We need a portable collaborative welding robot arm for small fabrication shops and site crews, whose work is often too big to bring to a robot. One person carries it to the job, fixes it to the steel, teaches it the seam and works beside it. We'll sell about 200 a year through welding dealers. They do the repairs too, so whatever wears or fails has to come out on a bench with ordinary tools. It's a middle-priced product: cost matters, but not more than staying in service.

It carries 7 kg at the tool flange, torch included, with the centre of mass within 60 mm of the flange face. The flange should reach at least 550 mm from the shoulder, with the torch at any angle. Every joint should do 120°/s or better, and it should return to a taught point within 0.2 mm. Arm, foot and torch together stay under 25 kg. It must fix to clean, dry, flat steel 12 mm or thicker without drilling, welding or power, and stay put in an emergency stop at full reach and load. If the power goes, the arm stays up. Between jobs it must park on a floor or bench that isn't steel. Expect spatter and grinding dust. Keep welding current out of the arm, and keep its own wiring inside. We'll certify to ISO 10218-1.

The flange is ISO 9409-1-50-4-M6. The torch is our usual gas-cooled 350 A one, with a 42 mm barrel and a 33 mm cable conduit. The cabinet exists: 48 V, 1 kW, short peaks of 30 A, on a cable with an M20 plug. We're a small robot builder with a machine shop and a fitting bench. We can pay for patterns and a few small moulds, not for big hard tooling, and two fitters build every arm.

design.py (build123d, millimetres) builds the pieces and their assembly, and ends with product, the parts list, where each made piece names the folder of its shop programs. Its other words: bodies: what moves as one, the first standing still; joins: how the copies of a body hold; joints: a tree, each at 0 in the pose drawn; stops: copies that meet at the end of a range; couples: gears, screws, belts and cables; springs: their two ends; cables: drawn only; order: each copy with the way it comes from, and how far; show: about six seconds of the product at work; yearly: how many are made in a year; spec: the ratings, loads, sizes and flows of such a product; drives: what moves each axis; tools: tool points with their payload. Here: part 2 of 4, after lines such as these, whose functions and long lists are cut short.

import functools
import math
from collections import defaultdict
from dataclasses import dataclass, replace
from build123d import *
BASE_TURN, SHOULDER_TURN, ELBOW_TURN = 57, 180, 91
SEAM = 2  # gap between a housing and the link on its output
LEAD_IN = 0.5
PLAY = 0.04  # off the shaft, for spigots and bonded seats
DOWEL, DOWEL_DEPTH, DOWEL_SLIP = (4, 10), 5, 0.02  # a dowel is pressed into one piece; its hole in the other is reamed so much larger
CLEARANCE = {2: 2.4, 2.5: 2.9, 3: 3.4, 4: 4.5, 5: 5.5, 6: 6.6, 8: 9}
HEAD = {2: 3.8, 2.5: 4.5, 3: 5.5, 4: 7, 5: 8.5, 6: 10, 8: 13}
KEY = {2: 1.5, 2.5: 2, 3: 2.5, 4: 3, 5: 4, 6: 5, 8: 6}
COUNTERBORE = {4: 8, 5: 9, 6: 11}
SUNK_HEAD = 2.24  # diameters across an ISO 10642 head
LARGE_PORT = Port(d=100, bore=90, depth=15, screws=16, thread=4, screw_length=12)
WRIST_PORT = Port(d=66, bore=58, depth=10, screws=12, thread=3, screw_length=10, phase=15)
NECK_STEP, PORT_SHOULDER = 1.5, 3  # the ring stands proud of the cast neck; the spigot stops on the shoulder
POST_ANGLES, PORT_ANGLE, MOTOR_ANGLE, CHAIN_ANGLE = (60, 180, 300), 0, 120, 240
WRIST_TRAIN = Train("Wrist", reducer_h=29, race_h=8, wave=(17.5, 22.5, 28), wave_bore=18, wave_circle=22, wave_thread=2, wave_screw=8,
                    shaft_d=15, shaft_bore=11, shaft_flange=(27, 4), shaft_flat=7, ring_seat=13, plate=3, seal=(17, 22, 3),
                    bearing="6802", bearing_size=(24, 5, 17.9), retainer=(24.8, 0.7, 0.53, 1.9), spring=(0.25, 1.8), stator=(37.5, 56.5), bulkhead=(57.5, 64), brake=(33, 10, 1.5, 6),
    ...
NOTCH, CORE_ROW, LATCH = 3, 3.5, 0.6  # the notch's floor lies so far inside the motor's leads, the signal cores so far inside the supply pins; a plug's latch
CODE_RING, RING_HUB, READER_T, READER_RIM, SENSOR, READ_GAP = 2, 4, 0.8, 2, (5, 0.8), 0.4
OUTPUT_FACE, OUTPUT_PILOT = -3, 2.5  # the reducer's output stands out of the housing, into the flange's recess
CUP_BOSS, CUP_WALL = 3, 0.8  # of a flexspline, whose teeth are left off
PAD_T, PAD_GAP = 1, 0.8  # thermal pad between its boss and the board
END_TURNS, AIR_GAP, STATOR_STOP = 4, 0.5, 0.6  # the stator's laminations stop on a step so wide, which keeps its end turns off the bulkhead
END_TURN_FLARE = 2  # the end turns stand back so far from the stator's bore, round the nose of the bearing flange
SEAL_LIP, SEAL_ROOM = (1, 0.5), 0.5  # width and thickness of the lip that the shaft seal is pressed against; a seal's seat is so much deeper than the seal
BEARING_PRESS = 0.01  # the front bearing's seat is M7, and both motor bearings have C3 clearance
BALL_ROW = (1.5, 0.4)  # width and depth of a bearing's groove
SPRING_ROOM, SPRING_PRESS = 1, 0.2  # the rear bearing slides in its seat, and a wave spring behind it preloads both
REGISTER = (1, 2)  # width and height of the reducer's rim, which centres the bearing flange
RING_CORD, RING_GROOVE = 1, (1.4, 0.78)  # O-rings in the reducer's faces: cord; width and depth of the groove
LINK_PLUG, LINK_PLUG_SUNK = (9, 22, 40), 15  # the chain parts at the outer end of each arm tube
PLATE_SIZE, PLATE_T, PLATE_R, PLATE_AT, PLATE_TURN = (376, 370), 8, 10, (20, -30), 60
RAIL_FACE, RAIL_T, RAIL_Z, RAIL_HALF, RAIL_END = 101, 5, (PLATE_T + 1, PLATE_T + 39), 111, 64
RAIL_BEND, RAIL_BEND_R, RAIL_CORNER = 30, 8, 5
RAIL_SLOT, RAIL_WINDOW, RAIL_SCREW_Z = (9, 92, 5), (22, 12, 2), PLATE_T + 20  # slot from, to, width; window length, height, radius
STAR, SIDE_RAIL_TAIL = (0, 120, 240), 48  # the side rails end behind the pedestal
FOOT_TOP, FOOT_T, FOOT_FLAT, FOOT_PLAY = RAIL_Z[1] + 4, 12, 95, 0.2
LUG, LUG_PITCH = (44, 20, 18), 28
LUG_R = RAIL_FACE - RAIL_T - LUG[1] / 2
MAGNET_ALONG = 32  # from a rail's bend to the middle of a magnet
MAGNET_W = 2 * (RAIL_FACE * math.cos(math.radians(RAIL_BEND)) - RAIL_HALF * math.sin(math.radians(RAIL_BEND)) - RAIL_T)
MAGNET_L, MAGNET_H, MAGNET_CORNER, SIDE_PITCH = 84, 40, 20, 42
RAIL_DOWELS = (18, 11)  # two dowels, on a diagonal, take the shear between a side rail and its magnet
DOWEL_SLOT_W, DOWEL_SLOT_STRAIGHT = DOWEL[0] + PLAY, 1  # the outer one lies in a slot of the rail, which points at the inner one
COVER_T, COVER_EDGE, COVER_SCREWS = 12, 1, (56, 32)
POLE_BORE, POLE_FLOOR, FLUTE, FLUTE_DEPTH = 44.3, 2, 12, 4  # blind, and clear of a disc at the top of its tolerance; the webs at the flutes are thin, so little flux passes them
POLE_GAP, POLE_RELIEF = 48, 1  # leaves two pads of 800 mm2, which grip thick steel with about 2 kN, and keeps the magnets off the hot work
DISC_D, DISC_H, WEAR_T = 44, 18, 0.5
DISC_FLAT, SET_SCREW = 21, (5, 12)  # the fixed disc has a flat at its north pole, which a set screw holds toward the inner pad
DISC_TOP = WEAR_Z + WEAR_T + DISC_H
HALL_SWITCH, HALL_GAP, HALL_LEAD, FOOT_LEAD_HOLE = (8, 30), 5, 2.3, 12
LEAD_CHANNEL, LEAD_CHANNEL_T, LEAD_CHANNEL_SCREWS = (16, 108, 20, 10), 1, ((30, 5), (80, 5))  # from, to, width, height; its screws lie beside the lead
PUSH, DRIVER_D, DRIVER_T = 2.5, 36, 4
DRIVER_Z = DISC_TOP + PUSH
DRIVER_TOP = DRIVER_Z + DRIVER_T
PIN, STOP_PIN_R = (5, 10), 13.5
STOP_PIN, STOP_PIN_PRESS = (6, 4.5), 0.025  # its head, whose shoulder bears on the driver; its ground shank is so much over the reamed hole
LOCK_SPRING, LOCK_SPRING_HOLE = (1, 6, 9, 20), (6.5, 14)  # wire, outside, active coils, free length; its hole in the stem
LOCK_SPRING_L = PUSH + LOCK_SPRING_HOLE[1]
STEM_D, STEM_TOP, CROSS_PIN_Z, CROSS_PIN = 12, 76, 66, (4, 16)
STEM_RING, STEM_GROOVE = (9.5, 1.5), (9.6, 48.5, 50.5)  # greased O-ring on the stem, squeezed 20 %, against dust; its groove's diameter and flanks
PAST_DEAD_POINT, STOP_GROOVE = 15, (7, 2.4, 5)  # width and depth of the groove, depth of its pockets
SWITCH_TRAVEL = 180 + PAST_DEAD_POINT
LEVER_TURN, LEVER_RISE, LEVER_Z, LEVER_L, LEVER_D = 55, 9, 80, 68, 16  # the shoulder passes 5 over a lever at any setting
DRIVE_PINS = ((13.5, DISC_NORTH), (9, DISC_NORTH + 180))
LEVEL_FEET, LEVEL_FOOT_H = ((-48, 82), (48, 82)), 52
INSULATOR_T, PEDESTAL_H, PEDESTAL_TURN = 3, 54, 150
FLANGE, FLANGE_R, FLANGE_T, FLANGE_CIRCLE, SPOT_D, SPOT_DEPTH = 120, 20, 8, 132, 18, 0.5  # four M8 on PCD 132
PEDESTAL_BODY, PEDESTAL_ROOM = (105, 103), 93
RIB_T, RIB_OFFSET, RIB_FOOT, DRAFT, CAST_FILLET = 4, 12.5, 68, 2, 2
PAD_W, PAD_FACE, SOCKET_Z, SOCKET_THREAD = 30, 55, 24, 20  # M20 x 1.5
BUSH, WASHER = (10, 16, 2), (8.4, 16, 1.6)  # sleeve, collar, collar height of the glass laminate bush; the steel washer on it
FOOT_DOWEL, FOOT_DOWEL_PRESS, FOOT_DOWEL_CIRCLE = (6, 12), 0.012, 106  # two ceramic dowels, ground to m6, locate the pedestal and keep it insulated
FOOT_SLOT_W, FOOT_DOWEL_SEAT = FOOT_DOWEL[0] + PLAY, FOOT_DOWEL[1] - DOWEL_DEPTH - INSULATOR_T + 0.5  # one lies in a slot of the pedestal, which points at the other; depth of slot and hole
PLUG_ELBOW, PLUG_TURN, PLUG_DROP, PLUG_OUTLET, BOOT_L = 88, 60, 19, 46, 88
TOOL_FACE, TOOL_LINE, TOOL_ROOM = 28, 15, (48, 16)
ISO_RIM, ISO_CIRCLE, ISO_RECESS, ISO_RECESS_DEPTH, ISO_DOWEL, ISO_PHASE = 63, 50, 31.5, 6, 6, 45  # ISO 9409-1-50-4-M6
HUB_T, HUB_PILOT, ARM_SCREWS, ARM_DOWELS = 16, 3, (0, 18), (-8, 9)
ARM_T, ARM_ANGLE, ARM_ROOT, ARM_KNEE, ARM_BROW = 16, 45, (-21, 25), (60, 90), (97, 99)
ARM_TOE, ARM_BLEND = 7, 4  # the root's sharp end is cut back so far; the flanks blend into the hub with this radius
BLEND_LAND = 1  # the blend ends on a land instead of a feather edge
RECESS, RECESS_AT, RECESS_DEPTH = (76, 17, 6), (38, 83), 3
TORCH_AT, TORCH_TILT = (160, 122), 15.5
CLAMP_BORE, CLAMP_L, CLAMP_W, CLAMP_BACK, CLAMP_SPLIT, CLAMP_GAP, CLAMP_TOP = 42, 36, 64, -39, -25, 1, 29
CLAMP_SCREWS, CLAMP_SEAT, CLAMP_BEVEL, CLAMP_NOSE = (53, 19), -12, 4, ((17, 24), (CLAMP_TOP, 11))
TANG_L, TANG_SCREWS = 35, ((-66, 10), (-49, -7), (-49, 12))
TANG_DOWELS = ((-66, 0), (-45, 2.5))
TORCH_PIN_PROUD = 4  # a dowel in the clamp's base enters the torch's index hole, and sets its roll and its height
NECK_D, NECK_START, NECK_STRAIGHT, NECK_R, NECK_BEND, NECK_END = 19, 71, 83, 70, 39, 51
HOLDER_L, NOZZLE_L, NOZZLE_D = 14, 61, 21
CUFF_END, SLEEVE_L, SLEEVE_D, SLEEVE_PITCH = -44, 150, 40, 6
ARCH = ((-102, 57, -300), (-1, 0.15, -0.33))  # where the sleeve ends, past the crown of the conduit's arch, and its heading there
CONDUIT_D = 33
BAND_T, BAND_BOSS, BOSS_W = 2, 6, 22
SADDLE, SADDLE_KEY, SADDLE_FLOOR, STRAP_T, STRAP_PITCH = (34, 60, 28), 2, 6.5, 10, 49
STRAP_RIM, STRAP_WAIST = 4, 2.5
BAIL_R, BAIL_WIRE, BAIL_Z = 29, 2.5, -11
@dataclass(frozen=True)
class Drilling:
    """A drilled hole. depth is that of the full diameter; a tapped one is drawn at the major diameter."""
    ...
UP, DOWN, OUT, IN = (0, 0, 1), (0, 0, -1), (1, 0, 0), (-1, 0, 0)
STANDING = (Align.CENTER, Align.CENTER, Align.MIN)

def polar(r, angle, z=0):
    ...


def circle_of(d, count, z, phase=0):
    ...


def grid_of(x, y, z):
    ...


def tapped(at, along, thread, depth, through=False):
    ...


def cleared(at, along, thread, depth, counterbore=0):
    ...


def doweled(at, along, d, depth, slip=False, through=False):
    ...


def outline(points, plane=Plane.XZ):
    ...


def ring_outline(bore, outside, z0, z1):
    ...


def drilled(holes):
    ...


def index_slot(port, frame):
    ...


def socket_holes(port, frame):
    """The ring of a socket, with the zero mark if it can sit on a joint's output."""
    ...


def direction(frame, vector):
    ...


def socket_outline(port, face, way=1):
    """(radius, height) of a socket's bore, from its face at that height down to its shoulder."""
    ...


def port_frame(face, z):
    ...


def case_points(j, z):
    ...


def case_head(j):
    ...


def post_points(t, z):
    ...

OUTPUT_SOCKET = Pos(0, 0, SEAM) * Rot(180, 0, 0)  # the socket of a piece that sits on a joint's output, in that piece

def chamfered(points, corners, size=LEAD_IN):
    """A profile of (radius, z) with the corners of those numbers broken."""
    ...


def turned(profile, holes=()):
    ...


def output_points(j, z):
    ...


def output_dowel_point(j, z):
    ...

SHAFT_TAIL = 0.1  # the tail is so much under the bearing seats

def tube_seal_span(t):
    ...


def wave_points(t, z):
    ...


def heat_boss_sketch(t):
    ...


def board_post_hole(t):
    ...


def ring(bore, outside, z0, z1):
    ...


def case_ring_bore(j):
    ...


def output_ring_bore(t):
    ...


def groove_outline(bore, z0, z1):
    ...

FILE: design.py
def reducer_case(j):
    """Rigid ring and outer race of the crossed roller bearing."""
    t, r, race, rim = j.train, (j.reducer_d - PLAY / 2) / 2, j.race_d / 2 + 0.05, j.train.reducer_h + REGISTER[1]
    teeth = j.gear_set[0] / 2 + 0.05
    with BuildPart() as part:
        revolve(outline([(race, 0), (r, 0), (r, rim - LEAD_IN), (r - LEAD_IN, rim), (j.register / 2, rim), (j.register / 2, t.reducer_h),
                         (teeth, t.reducer_h), (teeth, t.wave[1]), (race + 1.5, t.wave[1]), (race + 1.5, t.race_h - 0.2), (race, t.race_h - 0.2),
                         (race, t.race_h - 1), (race + 1, t.race_h - 1), (race + 1, 3), (race, 3)]), Axis.Z)
        revolve(groove_outline(case_ring_bore(j), t.reducer_h - RING_GROOVE[1], t.reducer_h), Axis.Z, mode=Mode.SUBTRACT)
        thread = j.case_screws[2]
        add(drilled([replace(cleared(p, UP, thread, t.reducer_h), counterbore=(HEAD[thread] + 0.4, case_head(j))) for p in case_points(j, 0)]), mode=Mode.SUBTRACT)
    return part.part


def reducer_output_holes(j):
    _, _, thread, length = j.output_screws
    return [tapped(p, UP, thread, length - j.train.web + 1.5) for p in output_points(j, OUTPUT_FACE)]


def reducer_output(j):
    """Inner race with the flexspline cup."""
    t, r, hole = j.train, (j.race_d - PLAY) / 2, j.train.tube[0] / 2 + 0.5
    cup, floor = j.gear_set[0] / 2, t.reducer_h - j.gear_set[1] + CUP_BOSS
    with BuildPart() as part:
        revolve(outline([(hole, OUTPUT_FACE), (r, OUTPUT_FACE), (r, 3.03), (r + 1, 3.03), (r + 1, t.race_h - 1.03), (r, t.race_h - 1.03), (r, t.race_h),
                         (cup, t.race_h), (cup, t.wave[2]), (cup - CUP_WALL, t.wave[2]), (cup - CUP_WALL, floor), (hole, floor)]), Axis.Z)
        revolve(groove_outline(output_ring_bore(t), OUTPUT_FACE, OUTPUT_FACE + RING_GROOVE[1]), Axis.Z, mode=Mode.SUBTRACT)
        d, length = t.output_dowel
        add(drilled([*reducer_output_holes(j), doweled(output_dowel_point(j, OUTPUT_FACE), UP, d, length / 2)]), mode=Mode.SUBTRACT)
    return part.part


def wave_holes(t):
    return [tapped(p, UP, t.wave_thread, t.wave[1] - t.wave[0], through=True) for p in wave_points(t, t.wave[0])]


def wave_generator(j):
    """Cam and thin bearing, with a hub toward the cup's floor. It comes loose, and is screwed to the shaft before it goes into the cup."""
    t, r = j.train, j.gear_set[0] / 2 - CUP_WALL - 0.05
    bore, hub, (start, cam, end) = t.wave_bore / 2, t.shaft_flange[0] / 2, t.wave
    return turned(chamfered([(bore, start), (hub, start), (hub, cam), (r, cam), (r, end), (bore, end)], (0, 3), 0.3), wave_holes(t))


def stator(j):
    """Laminations, with the potted end turns at both ends."""
    (z0, z1), r, bore = j.train.stator, (j.stator_d - PLAY) / 2, j.rotor_d / 2 + AIR_GAP
    flare = bore + END_TURN_FLARE
    return turned([(flare, z0), (r - 1, z0), (r - 1, z0 + END_TURNS), (r, z0 + END_TURNS), (r, z1 - END_TURNS), (r - 1, z1 - END_TURNS), (r - 1, z1), (flare, z1),
                   (flare, z1 - END_TURNS), (bore, z1 - END_TURNS), (bore, z0 + END_TURNS), (flare, z0 + END_TURNS)])


def rotor(j):
    """Magnet ring on a hub that holds the front bearing against its shoulder, and is the shoulder of the rear one."""
    t = j.train
    bore, hub, z0, z1 = (t.shaft_d + PLAY) / 2, t.bearing_size[2] / 2, t.stator[0] + END_TURNS - 1, t.stator[1] - END_TURNS + 1
    start, end = t.retainer_z, t.rear_bearing
    return turned([(bore, start), (hub, start), (hub, z0), (j.rotor_d / 2, z0), (j.rotor_d / 2, z1), (hub, z1), (hub, end), (bore, end)])


def shaft_seal(t):
    start = t.reducer_h + SEAL_LIP[1]
    return ring(*t.seal[:2], start, start + t.seal[2])


def retaining_ring(t):
    """One open turn of flat wire."""
    d, _, thickness, wall = t.retainer
    with BuildPart() as part:
        revolve(ring_outline(d - 2 * wall, d, t.retainer_z, t.retainer_z + thickness), Axis.Z, 340)
    return part.part


def tube_seal(t):
    """Shuts the grease off from the gap between the hollow shaft and the wire tube."""
    return ring(t.tube[0], t.tube_seal[0], *tube_seal_span(t))


def bearing_inner(bore, outside, width, inner):
    r, z = inner / 2, (width - BALL_ROW[0]) / 2
    return turned([(bore / 2, 0), (r, 0), (r, z), (r - BALL_ROW[1], z), (r - BALL_ROW[1], width - z), (r, width - z), (r, width), (bore / 2, width)])


def bearing_outer(bore, outside, width, inner):
    """With the balls, which run in the inner ring's groove, drawn as a rib"""
    r, z = inner / 2 + 0.05, (width - BALL_ROW[0]) / 2 + 0.02
    return turned([(outside / 2, 0), (r, 0), (r, z), (r - BALL_ROW[1], z), (r - BALL_ROW[1], width - z), (r, width - z), (r, width), (outside / 2, width)])


def wave_spring_size(t):
    """Bore and outside."""
    return t.bearing_size[0] - 4.5, t.bearing_size[0] - 0.5


def wave_spring(t):
    """Drawn as one bow, which reaches into the bearing's outer ring by its preload"""
    (bore, outside), (strip, _) = wave_spring_size(t), t.spring
    r, crown, rim = outside / 2, -SPRING_PRESS, SPRING_ROOM - strip
    with BuildPart() as part:
        with BuildSketch(Plane.XZ):
            with BuildLine():
                lower, upper = (ThreePointArc((-r, rim + z), (0, crown + z), (r, rim + z)) for z in (0, strip))
                Line(lower @ 0, upper @ 0)
                Line(lower @ 1, upper @ 1)
            make_face()
        extrude(amount=outside, both=True)
        revolve(ring_outline(bore, outside - 0.1, -SPRING_ROOM, 2 * SPRING_ROOM), Axis.Z, mode=Mode.INTERSECT)
    return part.part


def brake_disc_size(t):
    """Hub diameter, disc diameter, and the z of the disc's two faces."""
    return t.shaft_d + 3, 2 * t.lead_hole[0] - t.lead_hole[1] - 4, t.bulkhead[1] + 2, t.bulkhead[1] + 4


def brake_body(t):
    """Friction plate, armature, springs and coil, with three ears."""
    hub, disc, z0, z1 = brake_disc_size(t)
    with BuildPart() as part:
        revolve(ring_outline(hub + 1, t.brake[0], t.bulkhead[1], t.brake_top), Axis.Z)
        with BuildSketch(Plane.XY.offset(t.bulkhead[1])):
            with PolarLocations(t.post_circle / 2 - 1.5, len(POST_ANGLES), POST_ANGLES[0]):
                SlotCenterToCenter(3, 2 * t.post_thread + 0.5)
        extrude(amount=t.brake[2])
        revolve(ring_outline(hub, disc + 1, z0 - 0.1, z1 + 0.1), Axis.Z, mode=Mode.SUBTRACT)
        add(drilled([*(cleared(p, UP, t.post_thread, t.brake[2]) for p in post_points(t, t.bulkhead[1])),
                     Drilling(polar(t.lead_hole[0], MOTOR_ANGLE, t.bulkhead[1]), UP, t.lead_hole[1], t.brake[1], through=True)]), mode=Mode.SUBTRACT)
    return part.part


def brake_disc(t):
    """Slides on the shaft's flat, so that both of its faces brake and both come free."""
    hub, disc, z0, z1 = brake_disc_size(t)
    with BuildPart() as part:
        revolve(outline([(0, z0 - 1), (hub / 2, z0 - 1), (hub / 2, z0), (disc / 2, z0), (disc / 2, z1), (hub / 2, z1), (hub / 2, t.brake_top - 2), (0, t.brake_top - 2)]), Axis.Z)
        with BuildSketch(Plane.XY.offset(t.bulkhead[1])):
            Circle((t.shaft_d - SHAFT_TAIL + PLAY) / 2)
            with Locations((t.shaft_flat + PLAY / 2, 0)):
                Rectangle(t.shaft_d, t.shaft_d, align=(Align.MIN, Align.CENTER), mode=Mode.SUBTRACT)
        extrude(amount=t.brake[1], mode=Mode.SUBTRACT)
    return part.part


def motor_code_ring(t):
    """Its hub lies in the brake's bore, and its tracks look toward the cap."""
    bore, hub, r, back = t.ring_seat / 2, t.shaft_d / 2 + 1, t.code_ring / 2, t.shaft_end - CODE_RING
    return turned([(bore, t.shaft_end - RING_HUB), (hub, t.shaft_end - RING_HUB), (hub, back), (r, back), (r, t.shaft_end), (bore, t.shaft_end)])


def output_code_ring(t):
    """Its tracks look toward the motor. Its neck is pressed into the rear plate's bearing up to a shoulder, which sets the read gap;
    it then slides over the wire tube, where a compound of low strength holds it."""
    bore, r, neck, shoulder = t.tube[0] / 2, t.code_ring / 2, (t.tube_bearing_size[0] + BEARING_PRESS) / 2, t.tube_bearing_size[3] / 2 - 0.2
    back, (start, end) = t.output_ring + CODE_RING, t.neck
    return turned(chamfered([(bore, t.output_ring), (r, t.output_ring), (r, back), (shoulder, back), (shoulder, start), (neck, start), (neck, end), (bore, end)], (0, 6), 0.3))


def encoder_reader(t):
    """A thin board with three ears, and a sensor on each side."""
    size, height = SENSOR
    with BuildPart() as part:
        with BuildSketch(Plane.XY.offset(t.reader)):
            Circle(t.code_ring / 2 + READER_RIM)
            with PolarLocations(t.post_circle / 4, len(POST_ANGLES), POST_ANGLES[0]):
                SlotCenterToCenter(t.post_circle / 2, HEAD[t.post_thread] + 2)
            Circle((t.tube[0] + 2) / 2, mode=Mode.SUBTRACT)
            with PolarLocations(t.post_circle / 2, len(POST_ANGLES), POST_ANGLES[0]):
                Circle(board_post_hole(t) / 2, mode=Mode.SUBTRACT)
        extrude(amount=READER_T)
        with Locations(*((side * (t.code_ring - size - 1) / 2, 0, z) for side, z in ((-1, t.reader - height), (1, t.rear_face)))):
            Box(size, size, height, align=STANDING)
    return part.part


def thermal_pad(t):
    with BuildPart() as part:
        extrude(heat_boss_sketch(t), PAD_T, UP)
    return part.part


def board_plug(plug):
    """A side-entry socket with its keyed plug; the leads leave toward +x."""
    with BuildPart() as part:
        Box(plug.length, plug.width, plug.height, align=STANDING)
        with Locations(*((plug.length / 4, side * plug.width / 4, plug.height - LATCH) for side in (-1, 1))):  # keyways beside the latch
            Box(plug.length / 2, plug.width / 8, LATCH, align=STANDING, mode=Mode.SUBTRACT)
    return part.part


def link_plug_offset(bore):
    """From the axis of an arm tube to that of its link plug."""
    height, width, _ = LINK_PLUG
    return math.sqrt(bore ** 2 - width ** 2) / 2 - height / 2 - 1


def link_plug(bore):
    """An inline pair, clipped into a self-adhesive saddle on the wall of an arm tube; its outer end lies at z = 0."""
    _, width, length = LINK_PLUG
    with BuildPart() as part:
        with BuildSketch(Plane.XY.offset(-length / 2)):
            with Locations((link_plug_offset(bore), 0)):
                Rectangle(bore, width + 2, align=(Align.MIN, Align.CENTER))
            Circle(bore / 2, mode=Mode.INTERSECT)
        extrude(amount=-length / 2)
        with Locations((link_plug_offset(bore), 0, -length / 2)):
            Box(*LINK_PLUG)
    return part.part


# ================================================================ standard parts
def cap_screw(thread, length):
    with BuildPart() as part:
        revolve(outline([(0, -length), (0.38 * thread, -length), (thread / 2, 0.12 * thread - length), (thread / 2, 0), (HEAD[thread] / 2, 0),
                         (HEAD[thread] / 2, 0.9 * thread), (HEAD[thread] / 2 - 0.1 * thread, thread), (0, thread)]), Axis.Z)
        with BuildSketch(Plane.XY.offset(thread)):
            RegularPolygon(KEY[thread] / 2, 6, major_radius=False)
        extrude(amount=-0.55 * thread, mode=Mode.SUBTRACT)
    return part.part


def sunk_screw(thread, length):
    head = SUNK_HEAD * thread / 2
    with BuildPart() as part:
        revolve(outline([(0, -length), (0.4 * thread, -length), (thread / 2, 0.1 * thread - length), (thread / 2, thread / 2 - head), (head, 0), (0, 0)]), Axis.Z)
        with BuildSketch():
            RegularPolygon((KEY[thread] - 0.5) / 2, 6, major_radius=False)
        extrude(amount=-0.44 * thread, mode=Mode.SUBTRACT)
    return part.part


def button_screw(thread, length):
    with BuildPart() as part:
        revolve(outline([(0, -length), (thread / 2, -length), (thread / 2, 0), (0.875 * thread, 0), (0.875 * thread, 0.1 * thread), (0.75 * thread, 0.3 * thread), (0.38 * thread, 0.55 * thread), (0, 0.55 * thread)]), Axis.Z)
        with BuildSketch(Plane.XY.offset(0.55 * thread)):
            RegularPolygon((KEY[thread] - 1) / 2, 6, major_radius=False)
        extrude(amount=-0.35 * thread, mode=Mode.SUBTRACT)
    return part.part


def set_screw(thread, length):
    with BuildPart() as part:
        revolve(outline([(0, -length), (0.38 * thread, -length), (thread / 2, 0.12 * thread - length), (thread / 2, 0), (0, 0)]), Axis.Z)
        with BuildSketch():
            RegularPolygon(thread / 4, 6, major_radius=False)
        extrude(amount=-0.39 * length, mode=Mode.SUBTRACT)
    return part.part


def dowel(d, length):
    return turned(chamfered([(0, 0), (d / 2, 0), (d / 2, length), (0, length)], (1, 2), 0.1 * d))


def spring_pin(d, length):
    with BuildPart() as part:
        revolve(outline(chamfered([(0.3 * d, 0), (d / 2, 0), (d / 2, length), (0.3 * d, length)], (1, 2), 0.1 * d)), Axis.Z, 345)
    return part.part


# ================================================================ foot
def make_work_plate():
    with BuildPart() as part:
        with BuildSketch():
            RectangleRounded(*PLATE_SIZE, PLATE_R)
        extrude(amount=PLATE_T)
    return part.part


def hexagon(rail_side):
    """Corners of the foot plate, whose three sides on the rails lie rail_side from the middle."""
    half = (2 * FOOT_FLAT - rail_side) / math.sqrt(3)
    return [tuple(Vector(x, -rail_side).rotate(Axis.Z, a))[:2] for a in STAR for x in (-half, half)]


def flange_points(z, turn=0):
    return circle_of(FLANGE_CIRCLE, 4, z, 45 + turn)


def foot_dowel_points(z, turn=0):
    return circle_of(FOOT_DOWEL_CIRCLE, 2, z, 90 + turn)


def foot_plate_holes():
    under = FOOT_TOP - FOOT_T
    return [*(tapped(p, UP, 8, FOOT_T, through=True) for p in [*flange_points(under, PEDESTAL_TURN), *((x, y, under) for x, y in LEVEL_FEET)]),
            *(tapped(tuple(Vector(x, -LUG_R, under).rotate(Axis.Z, a)), UP, 5, 8.2) for a in STAR for x in (-LUG_PITCH / 2, LUG_PITCH / 2)),
            *(doweled(p, DOWN, FOOT_DOWEL[0], DOWEL_DEPTH) for p in foot_dowel_points(FOOT_TOP, PEDESTAL_TURN)),
            *(tapped(tuple(Vector(p).rotate(Axis.Z, angle)), UP, 3, 8) for angle, _ in MAGNETS.values() for p in lead_channel_points(under)),
            Drilling((0, 0, under), UP, FOOT_LEAD_HOLE, FOOT_T, sink=FOOT_LEAD_HOLE + 4, through=True)]


def make_foot_plate():
    with BuildPart() as part:
        extrude(outline(hexagon(RAIL_FACE), Plane.XY.offset(RAIL_Z[1])), FOOT_TOP - RAIL_Z[1], UP)
        extrude(outline(hexagon(RAIL_FACE - RAIL_T - FOOT_PLAY), Plane.XY.offset(FOOT_TOP - FOOT_T)), FOOT_T, UP)
        add(drilled(foot_plate_holes()), mode=Mode.SUBTRACT)
    return part.part


def lead_channel_points(z):
    return [(x, y, z) for x, y in LEAD_CHANNEL_SCREWS]


def make_lead_channel():
    """Folded sheet under the foot plate, its closed side up; x runs from the foot's middle toward a magnet."""
    start, end, width, height = LEAD_CHANNEL
    with BuildPart() as part:
        with BuildSketch(Plane.YZ.offset(start)):
            with Locations((0, -height)):
                RectangleRounded(width, 2 * height, 2 * LEAD_CHANNEL_T)
                RectangleRounded(width - 2 * LEAD_CHANNEL_T, 2 * (height - LEAD_CHANNEL_T), LEAD_CHANNEL_T, mode=Mode.SUBTRACT)
                Rectangle(width, height, align=(Align.CENTER, Align.MAX), mode=Mode.SUBTRACT)
        extrude(amount=end - start)
        add(drilled([cleared(p, DOWN, 3, LEAD_CHANNEL_T) for p in lead_channel_points(0)]), mode=Mode.SUBTRACT)
    return part.part


def rail_end_frame(side):
    """On the outer face of a rail's end, at the bend; x runs along that end, toward +x."""
    return Pos(side * RAIL_HALF, -RAIL_FACE, 0) * Rot(0, 0, -side * RAIL_BEND)


def rail_dowel_points(side):
    """On that side of a pole housing."""
    along, up = RAIL_DOWELS
    return [(way * along, side * MAGNET_W / 2, RAIL_SCREW_Z - PLATE_T - side * way * up) for way in (-1, 1)]


def rail_dowel_frames():
    """Of the inner and the outer dowel, on a side rail's outer face."""
    return [rail_end_frame(1) * Pos(MAGNET_ALONG + x, 0, PLATE_T + z) for x, _, z in rail_dowel_points(-1)]


def rail_dowel_hole():
    inner, _ = rail_dowel_frames()
    return doweled(tuple(inner.position), direction(inner, (0, 1, 0)), DOWEL[0], RAIL_T, slip=True, through=True)


def rail_dowel_slot_ends():
    """Centres of the two ends of the outer dowel's slot."""
    inner, outer = (frame.position for frame in rail_dowel_frames())
    return [outer + (outer - inner).normalized() * way * DOWEL_SLOT_STRAIGHT / 2 for way in (-1, 1)]


def rail_holes(sides):
    ends = [(rail_end_frame(side), side * (MAGNET_ALONG + way * SIDE_PITCH / 2)) for side in sides for way in (-1, 1)]
    return [tapped((0, -RAIL_FACE, RAIL_SCREW_Z), (0, 1, 0), 5, RAIL_T, through=True),
            *(cleared(tuple((end * Pos(x, 0, RAIL_SCREW_Z)).position), direction(end, (0, 1, 0)), 6, RAIL_T) for end, x in ends)]


def rail_plan(sides, y):
    """A rail from above, y behind its outer face."""
    bent = lambda s: [Vector(s * (RAIL_HALF + y * math.tan(math.radians(RAIL_BEND / 2))), y - RAIL_FACE), (rail_end_frame(s) * Pos(s * RAIL_END, y, 0)).position]
    return [*(bent(-1)[::-1] if -1 in sides else [Vector(-SIDE_RAIL_TAIL, y - RAIL_FACE)]), *bent(1)]


def rail(sides):
    """A rail with a bent end for a magnet on those sides."""
    outer, inner = rail_plan(sides, 0), rail_plan(sides, RAIL_T)
    with BuildPart() as part:
        with BuildSketch(Plane.XY.offset(RAIL_Z[0])):
            with BuildLine():
                FilletPolyline(*outer, radius=RAIL_BEND_R)
                FilletPolyline(*inner, radius=RAIL_BEND_R + RAIL_T)
                Line(outer[0], inner[0])
                Line(outer[-1], inner[-1])
            make_face()
        extrude(amount=RAIL_Z[1] - RAIL_Z[0], dir=UP)
        fillet([e for e in part.edges().filter_by(GeomType.LINE) if abs(e.length - RAIL_T) < 0.01], RAIL_CORNER)
        with BuildSketch(Plane.XZ.offset(RAIL_FACE)):
            with Locations(*((side * (RAIL_SLOT[0] + RAIL_SLOT[1]) / 2, RAIL_SCREW_Z) for side in sides)):
                SlotOverall(RAIL_SLOT[1] - RAIL_SLOT[0], RAIL_SLOT[2])
        with BuildSketch(*(Plane(rail_end_frame(side) * Pos(side * MAGNET_ALONG, 0, RAIL_SCREW_Z) * Rot(90, 0, 0)) for side in sides)):
            RectangleRounded(*RAIL_WINDOW)
        extrude(amount=RAIL_T + 1, both=True, mode=Mode.SUBTRACT)
        add(drilled(rail_holes(sides)), mode=Mode.SUBTRACT)
    return part.part


def make_front_rail():
    return rail((-1, 1))


def make_side_rail():
    """Only the side rails are doweled: the front rail's clearance holes take up what its two bends stray."""
    hole, (start, end) = rail_dowel_hole(), rail_dowel_slot_ends()
    with BuildPart() as part:
        add(rail((1,)))
        add(drilled([hole]), mode=Mode.SUBTRACT)
        with BuildSketch(Plane((start + end) / 2, x_dir=end - start, z_dir=hole.along)):
            SlotCenterToCenter(DOWEL_SLOT_STRAIGHT, DOWEL_SLOT_W)
        extrude(amount=RAIL_T + 1, both=True, mode=Mode.SUBTRACT)
    return part.part


LUG_Z = FOOT_TOP - FOOT_T - LUG[2]


def lug_holes():
    return [*(cleared((x, 0, LUG[2]), DOWN, 5, LUG[2]) for x in (-LUG_PITCH / 2, LUG_PITCH / 2)), cleared((0, -LUG[1] / 2, RAIL_SCREW_Z - LUG_Z), (0, 1, 0), 5, LUG[1])]


def make_rail_lug():
    with BuildPart() as part:
        Box(*LUG, align=STANDING)
        add(drilled(lug_holes()), mode=Mode.SUBTRACT)
    return part.part


def levelling_foot():
    return turned([(0, 0), (12, 0), (12, 3), (6, 6), (4, 6), (4, LEVEL_FOOT_H - 0.8), (3.2, LEVEL_FOOT_H), (0, LEVEL_FOOT_H)])


def lock_nut():
    with BuildPart() as part:
        with BuildSketch():
            RegularPolygon(6.5, 6, major_radius=False)
            Circle(4, mode=Mode.SUBTRACT)
        extrude(amount=4)
    return part.part


SET_SCREW_AT = (-DISC_FLAT - SET_SCREW[1], 0, POLE_FLOOR + DISC_H / 2)
HALL_Z = DISC_TOP - DISC_H / 2


def pole_housing_holes():
    x, _, z = SET_SCREW_AT
    return [*(tapped(p, DOWN, 4, 9.6) for p in grid_of(*COVER_SCREWS, MAGNET_H)),
            Drilling((-MAGNET_L / 2, 0, z), (1, 0, 0), CLEARANCE[SET_SCREW[0]], MAGNET_L / 2 + x - 1), tapped((x - 1, 0, z), (1, 0, 0), SET_SCREW[0], SET_SCREW[1] + 0.2, through=True),
            tapped((-MAGNET_L / 2, 0, HALL_Z), (1, 0, 0), HALL_SWITCH[0], (MAGNET_L - DISC_D) / 2 + 0.5, through=True),
            *(doweled(p, (0, -side, 0), DOWEL[0], DOWEL_DEPTH) for side in (-1, 1) for p in rail_dowel_points(side)),
            *(tapped((x, side * MAGNET_W / 2, RAIL_SCREW_Z - PLATE_T), (0, -side, 0), 6, 10.6) for side in (-1, 1) for x in (-SIDE_PITCH / 2, SIDE_PITCH / 2))]


def make_pole_housing():
    with BuildPart() as part:
        with BuildSketch():
            RectangleRounded(MAGNET_L, MAGNET_W, MAGNET_CORNER)
            with Locations(*((0, side * (MAGNET_W / 2 - FLUTE_DEPTH + FLUTE / 2)) for side in (-1, 1))):  # flutes part the two poles
                Circle(FLUTE / 2, mode=Mode.SUBTRACT)
        extrude(amount=MAGNET_H)
        revolve(outline([(0, POLE_FLOOR), (POLE_BORE / 2, POLE_FLOOR), (POLE_BORE / 2, MAGNET_H - LEAD_IN), (POLE_BORE / 2 + LEAD_IN, MAGNET_H), (0, MAGNET_H)]), Axis.Z, mode=Mode.SUBTRACT)
        Box(POLE_GAP, MAGNET_L, POLE_RELIEF, align=STANDING, mode=Mode.SUBTRACT)
        add(drilled(pole_housing_holes()), mode=Mode.SUBTRACT)
    return part.part


COVER_RECESS = (DRIVER_D + 1, DRIVER_TOP - MAGNET_H)  # takes the driver; the ledge round it keeps the turning disc in

def stop_groove_arc():
    """Start and end of the limit groove's centre line: the pin meets its ends."""
    slack = math.degrees((STOP_GROOVE[0] - STOP_PIN[0]) / 2 / STOP_PIN_R)
    return LEVER_TURN + slack, LEVER_TURN + SWITCH_TRAVEL - slack


def stop_groove_sketch():
    start, end = stop_groove_arc()
    with BuildSketch() as sketch:
        SlotArc(Edge.make_circle(STOP_PIN_R, start_angle=start, end_angle=end), STOP_GROOVE[0])
    return sketch.sketch


def lock_pocket_points():
    return [polar(STOP_PIN_R, angle, COVER_RECESS[1]) for angle in stop_groove_arc()]


def magnet_cover_holes():
    return [*(cleared(p, DOWN, 4, COVER_T, 4.5) for p in grid_of(*COVER_SCREWS, COVER_T)), Drilling((0, 0, COVER_T), DOWN, STEM_D, COVER_T, sink=STEM_D + 1, reamed=True, through=True)]


def make_magnet_cover():
    d, depth = COVER_RECESS
    with BuildPart() as part:
        with BuildSketch():
            RectangleRounded(MAGNET_L, MAGNET_W, MAGNET_CORNER)
        extrude(amount=COVER_T)
        chamfer(part.edges().group_by(Axis.Z)[-1], COVER_EDGE)
        revolve(outline([(0, 0), (d / 2, 0), (d / 2, depth), (STEM_D / 2 + LEAD_IN, depth), (STEM_D / 2, depth + LEAD_IN), (0, depth + LEAD_IN)]), Axis.Z, mode=Mode.SUBTRACT)
        extrude(Pos(0, 0, depth) * stop_groove_sketch(), STOP_GROOVE[1], UP, mode=Mode.SUBTRACT)
        with Locations(*lock_pocket_points()):
            Cylinder(STOP_GROOVE[0] / 2, STOP_GROOVE[2], align=STANDING, mode=Mode.SUBTRACT)
        add(drilled(magnet_cover_holes()), mode=Mode.SUBTRACT)
    return part.part


def drive_pin_points(z):
    return [polar(r, angle, z) for r, angle in DRIVE_PINS]


def magnet_driver_profile():
    r, stem = DRIVER_D / 2, (STEM_D - 0.06) / 2
    return chamfered([(0, DRIVER_Z), (r, DRIVER_Z), (r, DRIVER_TOP), (stem, DRIVER_TOP), (stem, STEM_TOP), (0, STEM_TOP)], (1, 4))


def magnet_driver_holes():
    return [*(doweled(p, UP, PIN[0], DRIVER_T, through=True) for p in (*drive_pin_points(DRIVER_Z), (STOP_PIN_R, 0, DRIVER_Z))),
            Drilling((0, -STEM_D / 2, CROSS_PIN_Z), (0, 1, 0), CROSS_PIN[0], STEM_D, through=True)]


def make_magnet_driver():
    with BuildPart() as part:
        revolve(outline(magnet_driver_profile()), Axis.Z)
        revolve(ring_outline(STEM_GROOVE[0], STEM_D, *STEM_GROOVE[1:]), Axis.Z, mode=Mode.SUBTRACT)
        revolve(ring_outline(0, LOCK_SPRING_HOLE[0], DRIVER_Z, DRIVER_Z + LOCK_SPRING_HOLE[1]), Axis.Z, mode=Mode.SUBTRACT)
        add(drilled(magnet_driver_holes()), mode=Mode.SUBTRACT)
    return part.part


def stop_pin_profile(stock=0):
    """Its shoulder lies at z = 0. stock: left on the shank, which is ground."""
    head, shank, length = STOP_PIN[0] / 2, (PIN[0] + STOP_PIN_PRESS) / 2 + stock, DRIVER_T - 0.2
    return chamfered([(0, -length), (shank, -length), (shank, 0), (head, 0), (head, STOP_PIN[1]), (0, STOP_PIN[1])], (1, 4), 0.3)


def make_stop_pin():
    return turned(stop_pin_profile())


def hall_switch():
    """A threaded barrel; it senses at z = 0, and its lead leaves at the other end."""
    d, length = HALL_SWITCH
    return turned(chamfered([(0, 0), (d / 2, 0), (d / 2, length), (0, length)], (1, 2), 0.1 * d))


def make_lock_spring():
    wire, outside, _, _ = LOCK_SPRING
    return ring(outside - 2 * wire, outside, 0, LOCK_SPRING_L)


def fixed_magnet():
    with BuildPart() as part:
        with BuildSketch(Plane.XY.offset(POLE_FLOOR)):
            Circle(DISC_D / 2)
            with Locations((-DISC_FLAT, 0)):
                Rectangle(DISC_D, DISC_D, align=(Align.MAX, Align.CENTER), mode=Mode.SUBTRACT)
        extrude(amount=DISC_H)
    return part.part


def turning_magnet():
    r, z = DISC_D / 2, DISC_TOP - DISC_H
    return turned([(0, z), (r, z), (r, DISC_TOP), (0, DISC_TOP)], [Drilling(p, DOWN, PIN[0] + 0.2, PIN[1] - DRIVER_T + 1) for p in drive_pin_points(DISC_TOP)])


def lever():
    """Cross-headed hand lever."""
    foot, r = MAGNET_H + COVER_T + 4, LEVER_D / 2
    with BuildPart() as part:
        revolve(outline([(0, foot), (8.5, foot), (8.5, LEVER_Z - 12), (11, LEVER_Z - 9), (11, LEVER_Z + 7), (8, LEVER_Z + 10), (9.5, LEVER_Z + 13), (9.5, LEVER_Z + 15), (6, LEVER_Z + 18), (0, LEVER_Z + 18)]), Axis.Z)
        grip = Plane((0, 0, LEVER_Z), x_dir=(0, 1, 0), z_dir=(math.cos(math.radians(LEVER_RISE)), 0, math.sin(math.radians(LEVER_RISE))))
        add(grip * turned([(0, -17), (4, -17), (6, -15), (6, 14), (r - 1, 18), (r, LEVER_L - 4), (r - 1, LEVER_L - 1.5), (r - 4, LEVER_L), (0, LEVER_L)]))
        add(Plane((0, 0, LEVER_Z - 2), z_dir=(0, 1, 0)) * turned([(0, -21), (5, -21), (7.5, -18), (7.5, -13), (6.5, -11), (6.5, 11), (7.5, 13), (7.5, 18), (5, 21), (0, 21)]))
        revolve(ring_outline(0, STEM_D, foot, STEM_TOP), Axis.Z, mode=Mode.SUBTRACT)
        add(drilled([Drilling((0, -9, CROSS_PIN_Z), (0, 1, 0), CROSS_PIN[0], 18, through=True)]), mode=Mode.SUBTRACT)
    return part.part


# ================================================================ pedestal
def make_insulating_sheet():
    with BuildPart() as part:
        with BuildSketch():
            RectangleRounded(FLANGE, FLANGE, FLANGE_R)
            with Locations(*flange_points(0)):
                Circle(CLEARANCE[8] / 2, mode=Mode.SUBTRACT)
            with Locations(*foot_dowel_points(0)):
                Circle(CLEARANCE[FOOT_DOWEL[0]] / 2, mode=Mode.SUBTRACT)
            Circle(WRIST_TRAIN.tube[1] / 2, mode=Mode.SUBTRACT)  # takes the grommet for the Hall switches' leads
        extrude(amount=INSULATOR_T)
    return part.part


RING_Z = PEDESTAL_H - LARGE_PORT.depth


def pedestal_casting():
    """Flange, body, ribs and the socket's pad, drafted from the underside."""
    with BuildPart() as part:
        with BuildSketch():
            RectangleRounded(FLANGE, FLANGE, FLANGE_R)
        extrude(amount=FLANGE_T, taper=DRAFT)
        with Locations((0, 0, FLANGE_T)):
            Cone(PEDESTAL_BODY[0] / 2, PEDESTAL_BODY[1] / 2, RING_Z - FLANGE_T, align=STANDING)
        fillet(part.edges().filter_by(GeomType.CIRCLE).filter_by_position(Axis.Z, FLANGE_T - 0.1, FLANGE_T + 0.1).sort_by(SortBy.LENGTH)[-1], CAST_FILLET)
        start, lean, height = PEDESTAL_ROOM / 2 - 6, math.tan(math.radians(DRAFT / 2)), RING_Z - 1 - FLANGE_T
        for angle in range(45, 360, 90):
            for side in (-1, 1):
                sections = []
                for z, end, t in ((FLANGE_T, RIB_FOOT, RIB_T + 2 * lean * height), (FLANGE_T + height, LARGE_PORT.d / 2 - 1, RIB_T)):
                    sections.append(outline([(x, side * RIB_OFFSET + y * t / 2) for x, y in ((start, -1), (end, -1), (end, 1), (start, 1))], Plane(Pos(0, 0, z) * Rot(0, 0, angle))))
                loft(sections, ruled=True)
        with BuildSketch(Plane.XY.offset(FLANGE_T)):
            with Locations((start, 0)):
                Rectangle(PAD_FACE - start, PAD_W, align=(Align.MIN, Align.CENTER))
        extrude(amount=height, taper=DRAFT / 2)
    return part.part


def pedestal_room(z0, z1):
    throat = LARGE_PORT.bore / 2 - PORT_SHOULDER
    return [(0, z0), (PEDESTAL_ROOM / 2, z0), (PEDESTAL_ROOM / 2, RING_Z - 9), (throat, RING_Z - 4), (throat, z1), (0, z1)]


SOCKET_SEAT = PAD_FACE - 1


def pedestal_holes():
    return [Drilling(p, DOWN, BUSH[0] + 0.1, FLANGE_T, counterbore=(SPOT_D, SPOT_DEPTH), through=True) for p in flange_points(FLANGE_T)]


def pedestal_dowel_hole():
    first, _ = foot_dowel_points(0)
    return doweled(first, UP, FOOT_DOWEL[0], FOOT_DOWEL_SEAT, slip=True)


def pedestal_dowel_slot_ends():
    """Centres of the two ends of the second dowel's slot."""
    first, second = (Vector(p) for p in foot_dowel_points(0))
    return [second + (second - first).normalized() * way * DOWEL_SLOT_STRAIGHT / 2 for way in (-1, 1)]


def pedestal_socket_hole():
    return tapped((SOCKET_SEAT, 0, SOCKET_Z), (-1, 0, 0), SOCKET_THREAD, 11, through=True)


def make_pedestal():
    start, end = pedestal_dowel_slot_ends()
    with BuildPart() as part:
        add(pedestal_casting())
        revolve(ring_outline(0, LARGE_PORT.d, RING_Z, PEDESTAL_H), Axis.Z)
        revolve(outline(pedestal_room(0, PEDESTAL_H)), Axis.Z, mode=Mode.SUBTRACT)
        revolve(outline([(0, PEDESTAL_H), *socket_outline(LARGE_PORT, PEDESTAL_H), (0, RING_Z)]), Axis.Z, mode=Mode.SUBTRACT)
        with Locations(port_frame(SOCKET_SEAT, SOCKET_Z)):  # spot face
            Cylinder(SOCKET_THREAD / 2 + 3, 3, align=STANDING, mode=Mode.SUBTRACT)
        add(index_slot(LARGE_PORT, Pos(0, 0, PEDESTAL_H)), mode=Mode.SUBTRACT)
        add(drilled([*pedestal_holes(), pedestal_dowel_hole(), pedestal_socket_hole(), *socket_holes(LARGE_PORT, Pos(0, 0, PEDESTAL_H))]), mode=Mode.SUBTRACT)
        with BuildSketch(Plane((start + end) / 2, x_dir=end - start, z_dir=UP)):
            SlotCenterToCenter(DOWEL_SLOT_STRAIGHT, FOOT_SLOT_W)
        extrude(amount=FOOT_DOWEL_SEAT, mode=Mode.SUBTRACT)
    return part.part


def insulating_bush():
    return turned([(4.1, SPOT_DEPTH - FLANGE_T + 0.5), (BUSH[0] / 2, SPOT_DEPTH - FLANGE_T + 0.5), (BUSH[0] / 2, 0), (BUSH[1] / 2, 0), (BUSH[1] / 2, BUSH[2]), (4.1, BUSH[2])])


def base_socket():
    return turned([(0, -10), (10, -10), (10, 0), (12.5, 0), (12.5, 4), (10, 4), (10, 12), (0, 12)])


PLUG_EXIT = Pos(0, 0, PLUG_ELBOW - SOCKET_SEAT) * Rot(0, 0, 90 - PLUG_DROP) * Rot(0, PLUG_TURN, 0)


def angle_plug():
    elbow = PLUG_ELBOW - SOCKET_SEAT
    with BuildPart() as part:
        revolve(outline([(10, 5), (13, 5), (13, 18), (11, 20), (11, elbow), (0, elbow), (0, 12.5), (10, 12.5)]), Axis.Z)
        with Locations((0, 0, elbow)):
            Sphere(12.5)
        add(PLUG_EXIT * turned([(0, 0), (9, 0), (9, 16), (11, 16), (11, 24), (9, 24), (9, 28), (10.5, 28), (10.5, 38), (8.5, 40), (8.5, PLUG_OUTLET), (0, PLUG_OUTLET)]))
    return part.part


def plug_boot():
    with BuildPart() as part:
        with BuildSketch(Plane.XZ):
            with BuildLine():
                Polyline((9, 0), (0, 0), (0, BOOT_L), (7.5, BOOT_L))
                Spline((7.5, BOOT_L), (13.5, 0.6 * BOOT_L), (14.5, 0.3 * BOOT_L), (9, 0))
            make_face()
        revolve(axis=Axis.Z)
    return part.part


# ================================================================ tool
def iso_points(z):
    return circle_of(ISO_CIRCLE, 4, z, ISO_PHASE)


def tool_flange_profile():
    r, rim, floor = WRIST_PORT.d / 2, ISO_RIM / 2, SEAM + WRIST_PORT.depth
    return [(0, TOOL_ROOM[1]), (TOOL_ROOM[0] / 2, TOOL_ROOM[1]), (TOOL_ROOM[0] / 2, floor), *socket_outline(WRIST_PORT, SEAM, -1)[::-1], (r, SEAM),
            (r, TOOL_LINE), (rim, TOOL_LINE), (rim, TOOL_FACE - LEAD_IN), (rim - LEAD_IN, TOOL_FACE),
            (ISO_RECESS / 2 + LEAD_IN, TOOL_FACE), (ISO_RECESS / 2, TOOL_FACE - LEAD_IN), (ISO_RECESS / 2, TOOL_FACE - ISO_RECESS_DEPTH), (0, TOOL_FACE - ISO_RECESS_DEPTH)]


def tool_flange_holes():
    return [*(tapped(p, DOWN, 6, TOOL_FACE - SEAM - WRIST_PORT.depth, through=True) for p in iso_points(TOOL_FACE)),
            Drilling((-ISO_CIRCLE / 2, 0, TOOL_FACE), DOWN, ISO_DOWEL, 7, reamed=True), *socket_holes(WRIST_PORT, OUTPUT_SOCKET)]


def make_tool_flange():
    with BuildPart() as part:
        revolve(outline(tool_flange_profile()), Axis.Z)
        add([index_slot(WRIST_PORT, OUTPUT_SOCKET), *drilled(tool_flange_holes())], mode=Mode.SUBTRACT)
    return part.part


HUB_FACE = TOOL_FACE + HUB_T


def bracket_hub_profile():
    r, pilot = WRIST_PORT.d / 2, (ISO_RECESS - PLAY) / 2
    return chamfered([(0, TOOL_FACE - HUB_PILOT), (pilot, TOOL_FACE - HUB_PILOT), (pilot, TOOL_FACE), (r, TOOL_FACE), (r, HUB_FACE), (0, HUB_FACE)], (1, 3, 4))


def bracket_hub_holes():
    return [*(cleared(p, DOWN, 6, HUB_T, 6.5) for p in iso_points(HUB_FACE)), doweled((-ISO_CIRCLE / 2, 0, HUB_FACE), DOWN, ISO_DOWEL, HUB_T, slip=True, through=True),
            *(doweled((x, 0, HUB_FACE), DOWN, DOWEL[0], DOWEL[1] - DOWEL_DEPTH + 0.5, slip=True) for x in ARM_DOWELS),
            *(cleared((x, 0, TOOL_FACE - HUB_PILOT), UP, 6, HUB_T + HUB_PILOT, HUB_PILOT + 6.5) for x in ARM_SCREWS)]


def make_bracket_hub():
    return turned(bracket_hub_profile(), bracket_hub_holes())


TORCH = Pos(TORCH_AT[0], 0, TORCH_AT[1]) * Rot(0, -TORCH_TILT, 0)  # on the torch's axis in the clamp, in the tool


def beside_torch(x, z):
    p = (TORCH * Pos(x, 0, z)).position
    return p.X, p.Z


def arm_outline():
    """(x, z) round the bracket arm."""
    slope = math.tan(math.radians(ARM_ANGLE))
    toe = ARM_ROOT[0] + ARM_TOE
    return [(toe, HUB_FACE), (ARM_ROOT[1], HUB_FACE), (ARM_ROOT[1] + ARM_KNEE[0], HUB_FACE + slope * ARM_KNEE[0]), ARM_BROW,
            beside_torch(CLAMP_BACK, -CLAMP_L / 2), beside_torch(CLAMP_BACK, CLAMP_L / 2), (ARM_ROOT[0] + ARM_KNEE[1], HUB_FACE + slope * ARM_KNEE[1]), (toe, HUB_FACE + slope * ARM_TOE)]


def lap_outline():
    """(x, z) round the half lap that takes the clamp's tang."""
    return [beside_torch(x, z) for x, z in ((CLAMP_BACK - TANG_L - 0.5, -30), (CLAMP_BACK + 5, -30), (CLAMP_BACK + 5, 35), (CLAMP_BACK - TANG_L - 0.5, 35))]


def bracket_arm_holes():
    return [*(tapped((x, 0, HUB_FACE), UP, 6, 12.1) for x in ARM_SCREWS), *(tapped((x, 0, z), (0, 1, 0), 5, ARM_T / 2, through=True) for x, z in (beside_torch(*p) for p in TANG_SCREWS)),
            *(doweled((x, 0, HUB_FACE), UP, DOWEL[0], DOWEL_DEPTH) for x in ARM_DOWELS),
            *(doweled((x, 0, z), (0, 1, 0), DOWEL[0], DOWEL_DEPTH) for x, z in (beside_torch(*p) for p in TANG_DOWELS))]


def arm_sketch():
    with BuildSketch(Plane.XZ) as sketch:
        Polygon(*arm_outline(), align=None)
        fillet([sketch.vertices().sort_by_distance((*arm_outline()[k], 0))[0] for k in (2, -2, -1)], RECESS[2])
    return sketch.sketch


def make_bracket_arm():
    with BuildPart() as part:
        extrude(arm_sketch(), ARM_T / 2 + ARM_BLEND, both=True)
        size = 2 * TORCH_AT[0]
        with BuildSketch(Plane.YZ):  # the flanks, which leave the blends at the root
            with Locations(*((side * (ARM_T + size) / 2, HUB_FACE + BLEND_LAND + size / 2) for side in (-1, 1))):
                RectangleRounded(size, size, ARM_BLEND)
        extrude(amount=size, both=True, mode=Mode.SUBTRACT)
        with BuildSketch(Plane.XZ.offset(ARM_T / 2), Plane.XZ.offset(-ARM_T / 2)):
            with Locations(RECESS_AT):
                RectangleRounded(*RECESS, rotation=ARM_ANGLE)
        extrude(amount=RECESS_DEPTH, both=True, mode=Mode.SUBTRACT)
        extrude(outline(lap_outline()), ARM_T, (0, -1, 0), mode=Mode.SUBTRACT)
        add(drilled(bracket_arm_holes()), mode=Mode.SUBTRACT)
    return part.part


TONGUE_W, TONGUE_TOP, CLAMP_CORNER = 28, -17, 4.2


def clamp_screw_points(x):
    return [(x, y, z) for y, z, _ in grid_of(*CLAMP_SCREWS, 0)]


def clamp_base_sketch():
    half = [(CLAMP_BACK, CLAMP_W / 2 - CLAMP_BEVEL), (CLAMP_BACK + CLAMP_BEVEL, CLAMP_W / 2), (CLAMP_SPLIT, CLAMP_W / 2), (CLAMP_SPLIT, TONGUE_W / 2), (TONGUE_TOP, TONGUE_W / 2)]
    with BuildSketch() as sketch:
        Polygon(*((x, -y) for x, y in half), *half[::-1], (CLAMP_BACK, 0), (CLAMP_BACK - TANG_L, 0), (CLAMP_BACK - TANG_L, -ARM_T / 2), (CLAMP_BACK, -ARM_T / 2), align=None)
        fillet([sketch.vertices().sort_by_distance(p)[0] for p in ((CLAMP_SPLIT, TONGUE_W / 2), (CLAMP_SPLIT, -TONGUE_W / 2), (CLAMP_BACK, -ARM_T / 2))], CLAMP_CORNER)
        Circle(CLAMP_BORE / 2, mode=Mode.SUBTRACT)
        with Locations((CLAMP_BACK, CLAMP_CORNER)):  # relief for the arm's sharp end
            Circle(CLAMP_CORNER, mode=Mode.SUBTRACT)
    return sketch.sketch


def tang_bevel():
    """(x, z) of the corner that is cut off the tang to follow the arm's brow."""
    return [(CLAMP_BACK - TANG_L, -CLAMP_L / 2), (CLAMP_BACK - 10, -CLAMP_L / 2), (CLAMP_BACK - TANG_L, -6)]


def clamp_base_holes():
    return [*(tapped(p, (-1, 0, 0), 5, CLAMP_SPLIT - CLAMP_BACK, through=True) for p in clamp_screw_points(CLAMP_SPLIT)),
            *(cleared((x, -ARM_T / 2, z), (0, 1, 0), 5, ARM_T / 2) for x, z in TANG_SCREWS),
            *(doweled((x, -ARM_T / 2, z), (0, 1, 0), DOWEL[0], ARM_T / 2, slip=True, through=True) for x, z in TANG_DOWELS),
            doweled((LEAD_IN - CLAMP_BORE / 2, 0, 0), (-1, 0, 0), DOWEL[0], LEAD_IN + DOWEL[1] - TORCH_PIN_PROUD)]


def make_clamp_base():
    with BuildPart() as part:
        extrude(clamp_base_sketch(), CLAMP_L / 2, both=True)
        extrude(outline(tang_bevel()), ARM_T, both=True, mode=Mode.SUBTRACT)
        add(drilled(clamp_base_holes()), mode=Mode.SUBTRACT)
    return part.part


def clamp_cap_sketch():
    shoulder = (CLAMP_SEAT + 7, CLAMP_W / 2 - 3)  # the counterbores leave the side steeply, without a feather edge
    half = [(CLAMP_SPLIT + CLAMP_GAP, CLAMP_W / 2), (CLAMP_SEAT + 4, CLAMP_W / 2), shoulder, *CLAMP_NOSE]
    with BuildSketch() as sketch:
        Polygon(*((x, -y) for x, y in half), *half[::-1], align=None)
        fillet([sketch.vertices().sort_by_distance((shoulder[0], side * shoulder[1]))[0] for side in (-1, 1)], 8.5)
        Circle(CLAMP_BORE / 2, mode=Mode.SUBTRACT)
        Rectangle(CLAMP_W, CLAMP_BORE, align=(Align.MAX, Align.CENTER), mode=Mode.SUBTRACT)
    return sketch.sketch


def clamp_cap_holes():
    return [cleared(p, (-1, 0, 0), 5, CLAMP_TOP - CLAMP_SPLIT, CLAMP_TOP - CLAMP_SEAT) for p in clamp_screw_points(CLAMP_TOP)]


def make_clamp_cap():
    with BuildPart() as part:
        extrude(clamp_cap_sketch(), CLAMP_L / 2, both=True)
        add(drilled(clamp_cap_holes()), mode=Mode.SUBTRACT)
    return part.part


# The torch is bought; its parts lie along z from the middle of the clamp.
LINER = 3  # radius of the way for gas and wire
NECK_OUTLET = Pos(-NECK_R, 0, NECK_START + NECK_STRAIGHT) * Rot(0, -NECK_BEND, 0) * Pos(NECK_R, 0, NECK_END)


def torch_body():
    r, end = CLAMP_BORE / 2, CLAMP_L / 2 + 0.5
    return turned([(LINER, CUFF_END), (r - 1, CUFF_END), (r, CUFF_END + 2), (r, end), (25, end), (25, end + 23), (23.5, end + 26), (21, end + 27), (17, end + 27), (17, end + 34), (15, NECK_START - 16), (LINER, NECK_START - 16)],
                  [doweled((-r, 0, 0), (1, 0, 0), DOWEL[0], TORCH_PIN_PROUD + 0.5, slip=True)])


def neck_nut():
    return turned(chamfered([(LINER, NECK_START - 16), (11.5, NECK_START - 16), (11.5, NECK_START), (LINER, NECK_START)], (2,), 1))


def swan_neck():
    with BuildPart() as part:
        with BuildLine(Plane.XZ):
            straight = Line((0, NECK_START), (0, NECK_START + NECK_STRAIGHT))
            bend = JernArc(straight @ 1, (0, 1), NECK_R, NECK_BEND)
            Line(bend @ 1, bend @ 1 + (bend % 1) * NECK_END)
        with BuildSketch(Plane.XY.offset(NECK_START)):
            Circle(NECK_D / 2)
            Circle(LINER, mode=Mode.SUBTRACT)
        sweep()
    return part.part


def tip_holder():
    """Brass collar and gas diffuser."""
    with BuildPart() as part:
        revolve(outline([(LINER, 0), (10, 0), (10, HOLDER_L), (8, HOLDER_L), (8, HOLDER_L + 14), (5.5, HOLDER_L + 16), (5.5, HOLDER_L + 32), (LINER, HOLDER_L + 32)]), Axis.Z)
        add(drilled([*(Drilling(polar(5.5, a, HOLDER_L + 22), polar(-1, a), 2, 3, through=True) for a in range(0, 360, 90)),
                     Drilling(polar(10, 50, HOLDER_L / 2), polar(-1, 50), 5, 1.5)]), mode=Mode.SUBTRACT)
    return part.part


def contact_tip():
    end = HOLDER_L + NOZZLE_L - 1
    return turned([(0.6, HOLDER_L + 26), (LINER, HOLDER_L + 26), (LINER, HOLDER_L + 32), (4, HOLDER_L + 32), (4, end - 6), (2, end), (0.6, end)])


def gas_nozzle():
    r, z = NOZZLE_D / 2, HOLDER_L
    return turned([(8, z), (r - 1, z), (r - 1, z + 20), (r, z + 21), (r, z + 37), (r - 0.6, z + 37.5), (r - 0.6, z + 38.5), (r, z + 39), (r - 1.5, z + NOZZLE_L), (7.5, z + NOZZLE_L), (8, z + 39)])


def corrugated_sleeve():
    """The ribbed end of the torch cable, as far as the crown of its arch; it bends, and is drawn stiff"""
    with BuildLine() as path:
        straight = Line((0, 0, CUFF_END), (0, 0, CUFF_END - SLEEVE_L))
        Spline(straight @ 1, ARCH[0], tangents=(DOWN, ARCH[1]))
    spine = path.wire()
    count = round(spine.length / SLEEVE_PITCH)
    rib = ((0, 2), (0.25, 2), (0.4, 0), (0.85, 0))  # share of the pitch, depth under the crest
    stations = [*(((k + share) / count, SLEEVE_D / 2 + 1 - 2 * k / count - depth) for k in range(count) for share, depth in rib), (1, CONDUIT_D / 2 + 0.5)]
    planes = [Plane(spine @ at, x_dir=Vector(0, 1, 0).cross(spine % at), z_dir=spine % at) for at, _ in stations]
    with BuildPart() as part:
        for plane, (_, r) in zip(planes, stations):
            with BuildSketch(plane):
                Circle(r)
        loft(ruled=True)
        for plane in planes[::len(rib)]:
            with BuildSketch(plane):
                Circle(LINER)
        loft(ruled=True, mode=Mode.SUBTRACT)
    return part.part


# ================================================================ conduit holders
def band_clamp(d, width, bolt):
    """T-bolt clamp round z, with a tapped boss toward +x."""
    r = d / 2
    with BuildPart() as part:
        revolve(outline([(r, -width / 2), (r + BAND_T + 1, -width / 2), (r + BAND_T + 1, 2 - width / 2), (r + BAND_T, 3 - width / 2), (r + BAND_T, width / 2 - 3), (r + BAND_T + 1, width / 2 - 2),
                         (r + BAND_T + 1, width / 2), (r, width / 2)]), Axis.Z)
        with Locations((r + BAND_BOSS, 0, 0)):
            Box(BAND_BOSS + 2, BOSS_W, width, align=(Align.MAX, Align.CENTER, Align.CENTER))
        with Locations(*(Rot(0, 0, bolt) * Pos(r + 5, y, 0) for y in (-14, 14))):  # trunnions in their loops
            Cylinder(5, width - 1)
            Box(9, 8, width - 2, align=(Align.MAX, Align.CENTER, Align.CENTER))
        add(Rot(0, 0, bolt) * Pos(r + 6, 0, 0) * Rot(-90, 0, 0) * turned([(0, -14), (3, -14), (3, 17), (5, 17), (5, 27), (3, 27), (3, 33), (0, 33)]))
        Cylinder(r, width, mode=Mode.SUBTRACT)
        add(drilled([band_hole(d)]), mode=Mode.SUBTRACT)
    return part.part


def band_hole(d):
    return tapped((d / 2 + BAND_BOSS, 0, 0), (-1, 0, 0), 5, BAND_BOSS + 0.2, through=True)


def saddle_holes():
    return [tapped((SADDLE[0], y, 0), (-1, 0, 0), 4, 9) for y in (-STRAP_PITCH / 2, STRAP_PITCH / 2)]


def conduit_saddle():
    height, width, length = SADDLE
    with BuildPart() as part:
        with BuildSketch():
            with Locations(((height - SADDLE_KEY) / 2, 0)):
                RectangleRounded(height + SADDLE_KEY, width, 3)
            Rectangle(2 * SADDLE_KEY, BOSS_W + 0.6, align=(Align.MAX, Align.CENTER), mode=Mode.SUBTRACT)
            with Locations((height, 0)):
                Circle(CONDUIT_D / 2 + 0.2, mode=Mode.SUBTRACT)
        extrude(amount=length / 2, both=True)
        add(drilled([cleared((height, 0, 0), (-1, 0, 0), 5, height, height - SADDLE_FLOOR), *saddle_holes()]), mode=Mode.SUBTRACT)
    return part.part


def conduit_strap():
    _, width, length = SADDLE
    r, end = CONDUIT_D / 2 + STRAP_T, length / 2
    half = [(0, end), (r, end), (r, end - STRAP_RIM), (r - STRAP_WAIST, end - STRAP_RIM - STRAP_WAIST)]
    with BuildPart() as part:
        revolve(outline([*half, *((x, -z) for x, z in half[::-1])]), Axis.Z)
        with BuildSketch():
            RectangleRounded(2 * STRAP_T - 2, width, 3)
        extrude(amount=end, both=True)
        Cylinder(CONDUIT_D / 2 + 0.2, length, mode=Mode.SUBTRACT)
        split(bisect_by=Plane.YZ)
        with BuildSketch(Plane.XZ.rotated((0, 0, -80))):  # wire bail from ear to ear
            with Locations((BAIL_R, BAIL_Z)):
                Circle(BAIL_WIRE / 2)
        revolve(axis=Axis.Z, revolution_arc=160)
        add(drilled([Drilling((width / 2, y, 0), (-1, 0, 0), CLEARANCE[4], width / 2, counterbore=(COUNTERBORE[4], width / 2 - STRAP_T + 1), through=True) for y in (-STRAP_PITCH / 2, STRAP_PITCH / 2)]), mode=Mode.SUBTRACT)
    return part.part


# ================================================================ where the joints stand
def on_output(frame, turn, j, face):
    """The housing whose port sits on the output of the joint at frame."""
    return frame * Rot(0, 0, turn) * Rot(0, -90, 0) * Pos(-face - SEAM, 0, -j.port_z)


PEDESTAL = Pos(0, 0, FOOT_TOP + INSULATOR_T) * Rot(0, 0, PEDESTAL_TURN)
J1 = Pos(0, 0, FOOT_TOP + INSULATOR_T + PEDESTAL_H + SEAM) * Rot(0, 0, BASE_TURN)
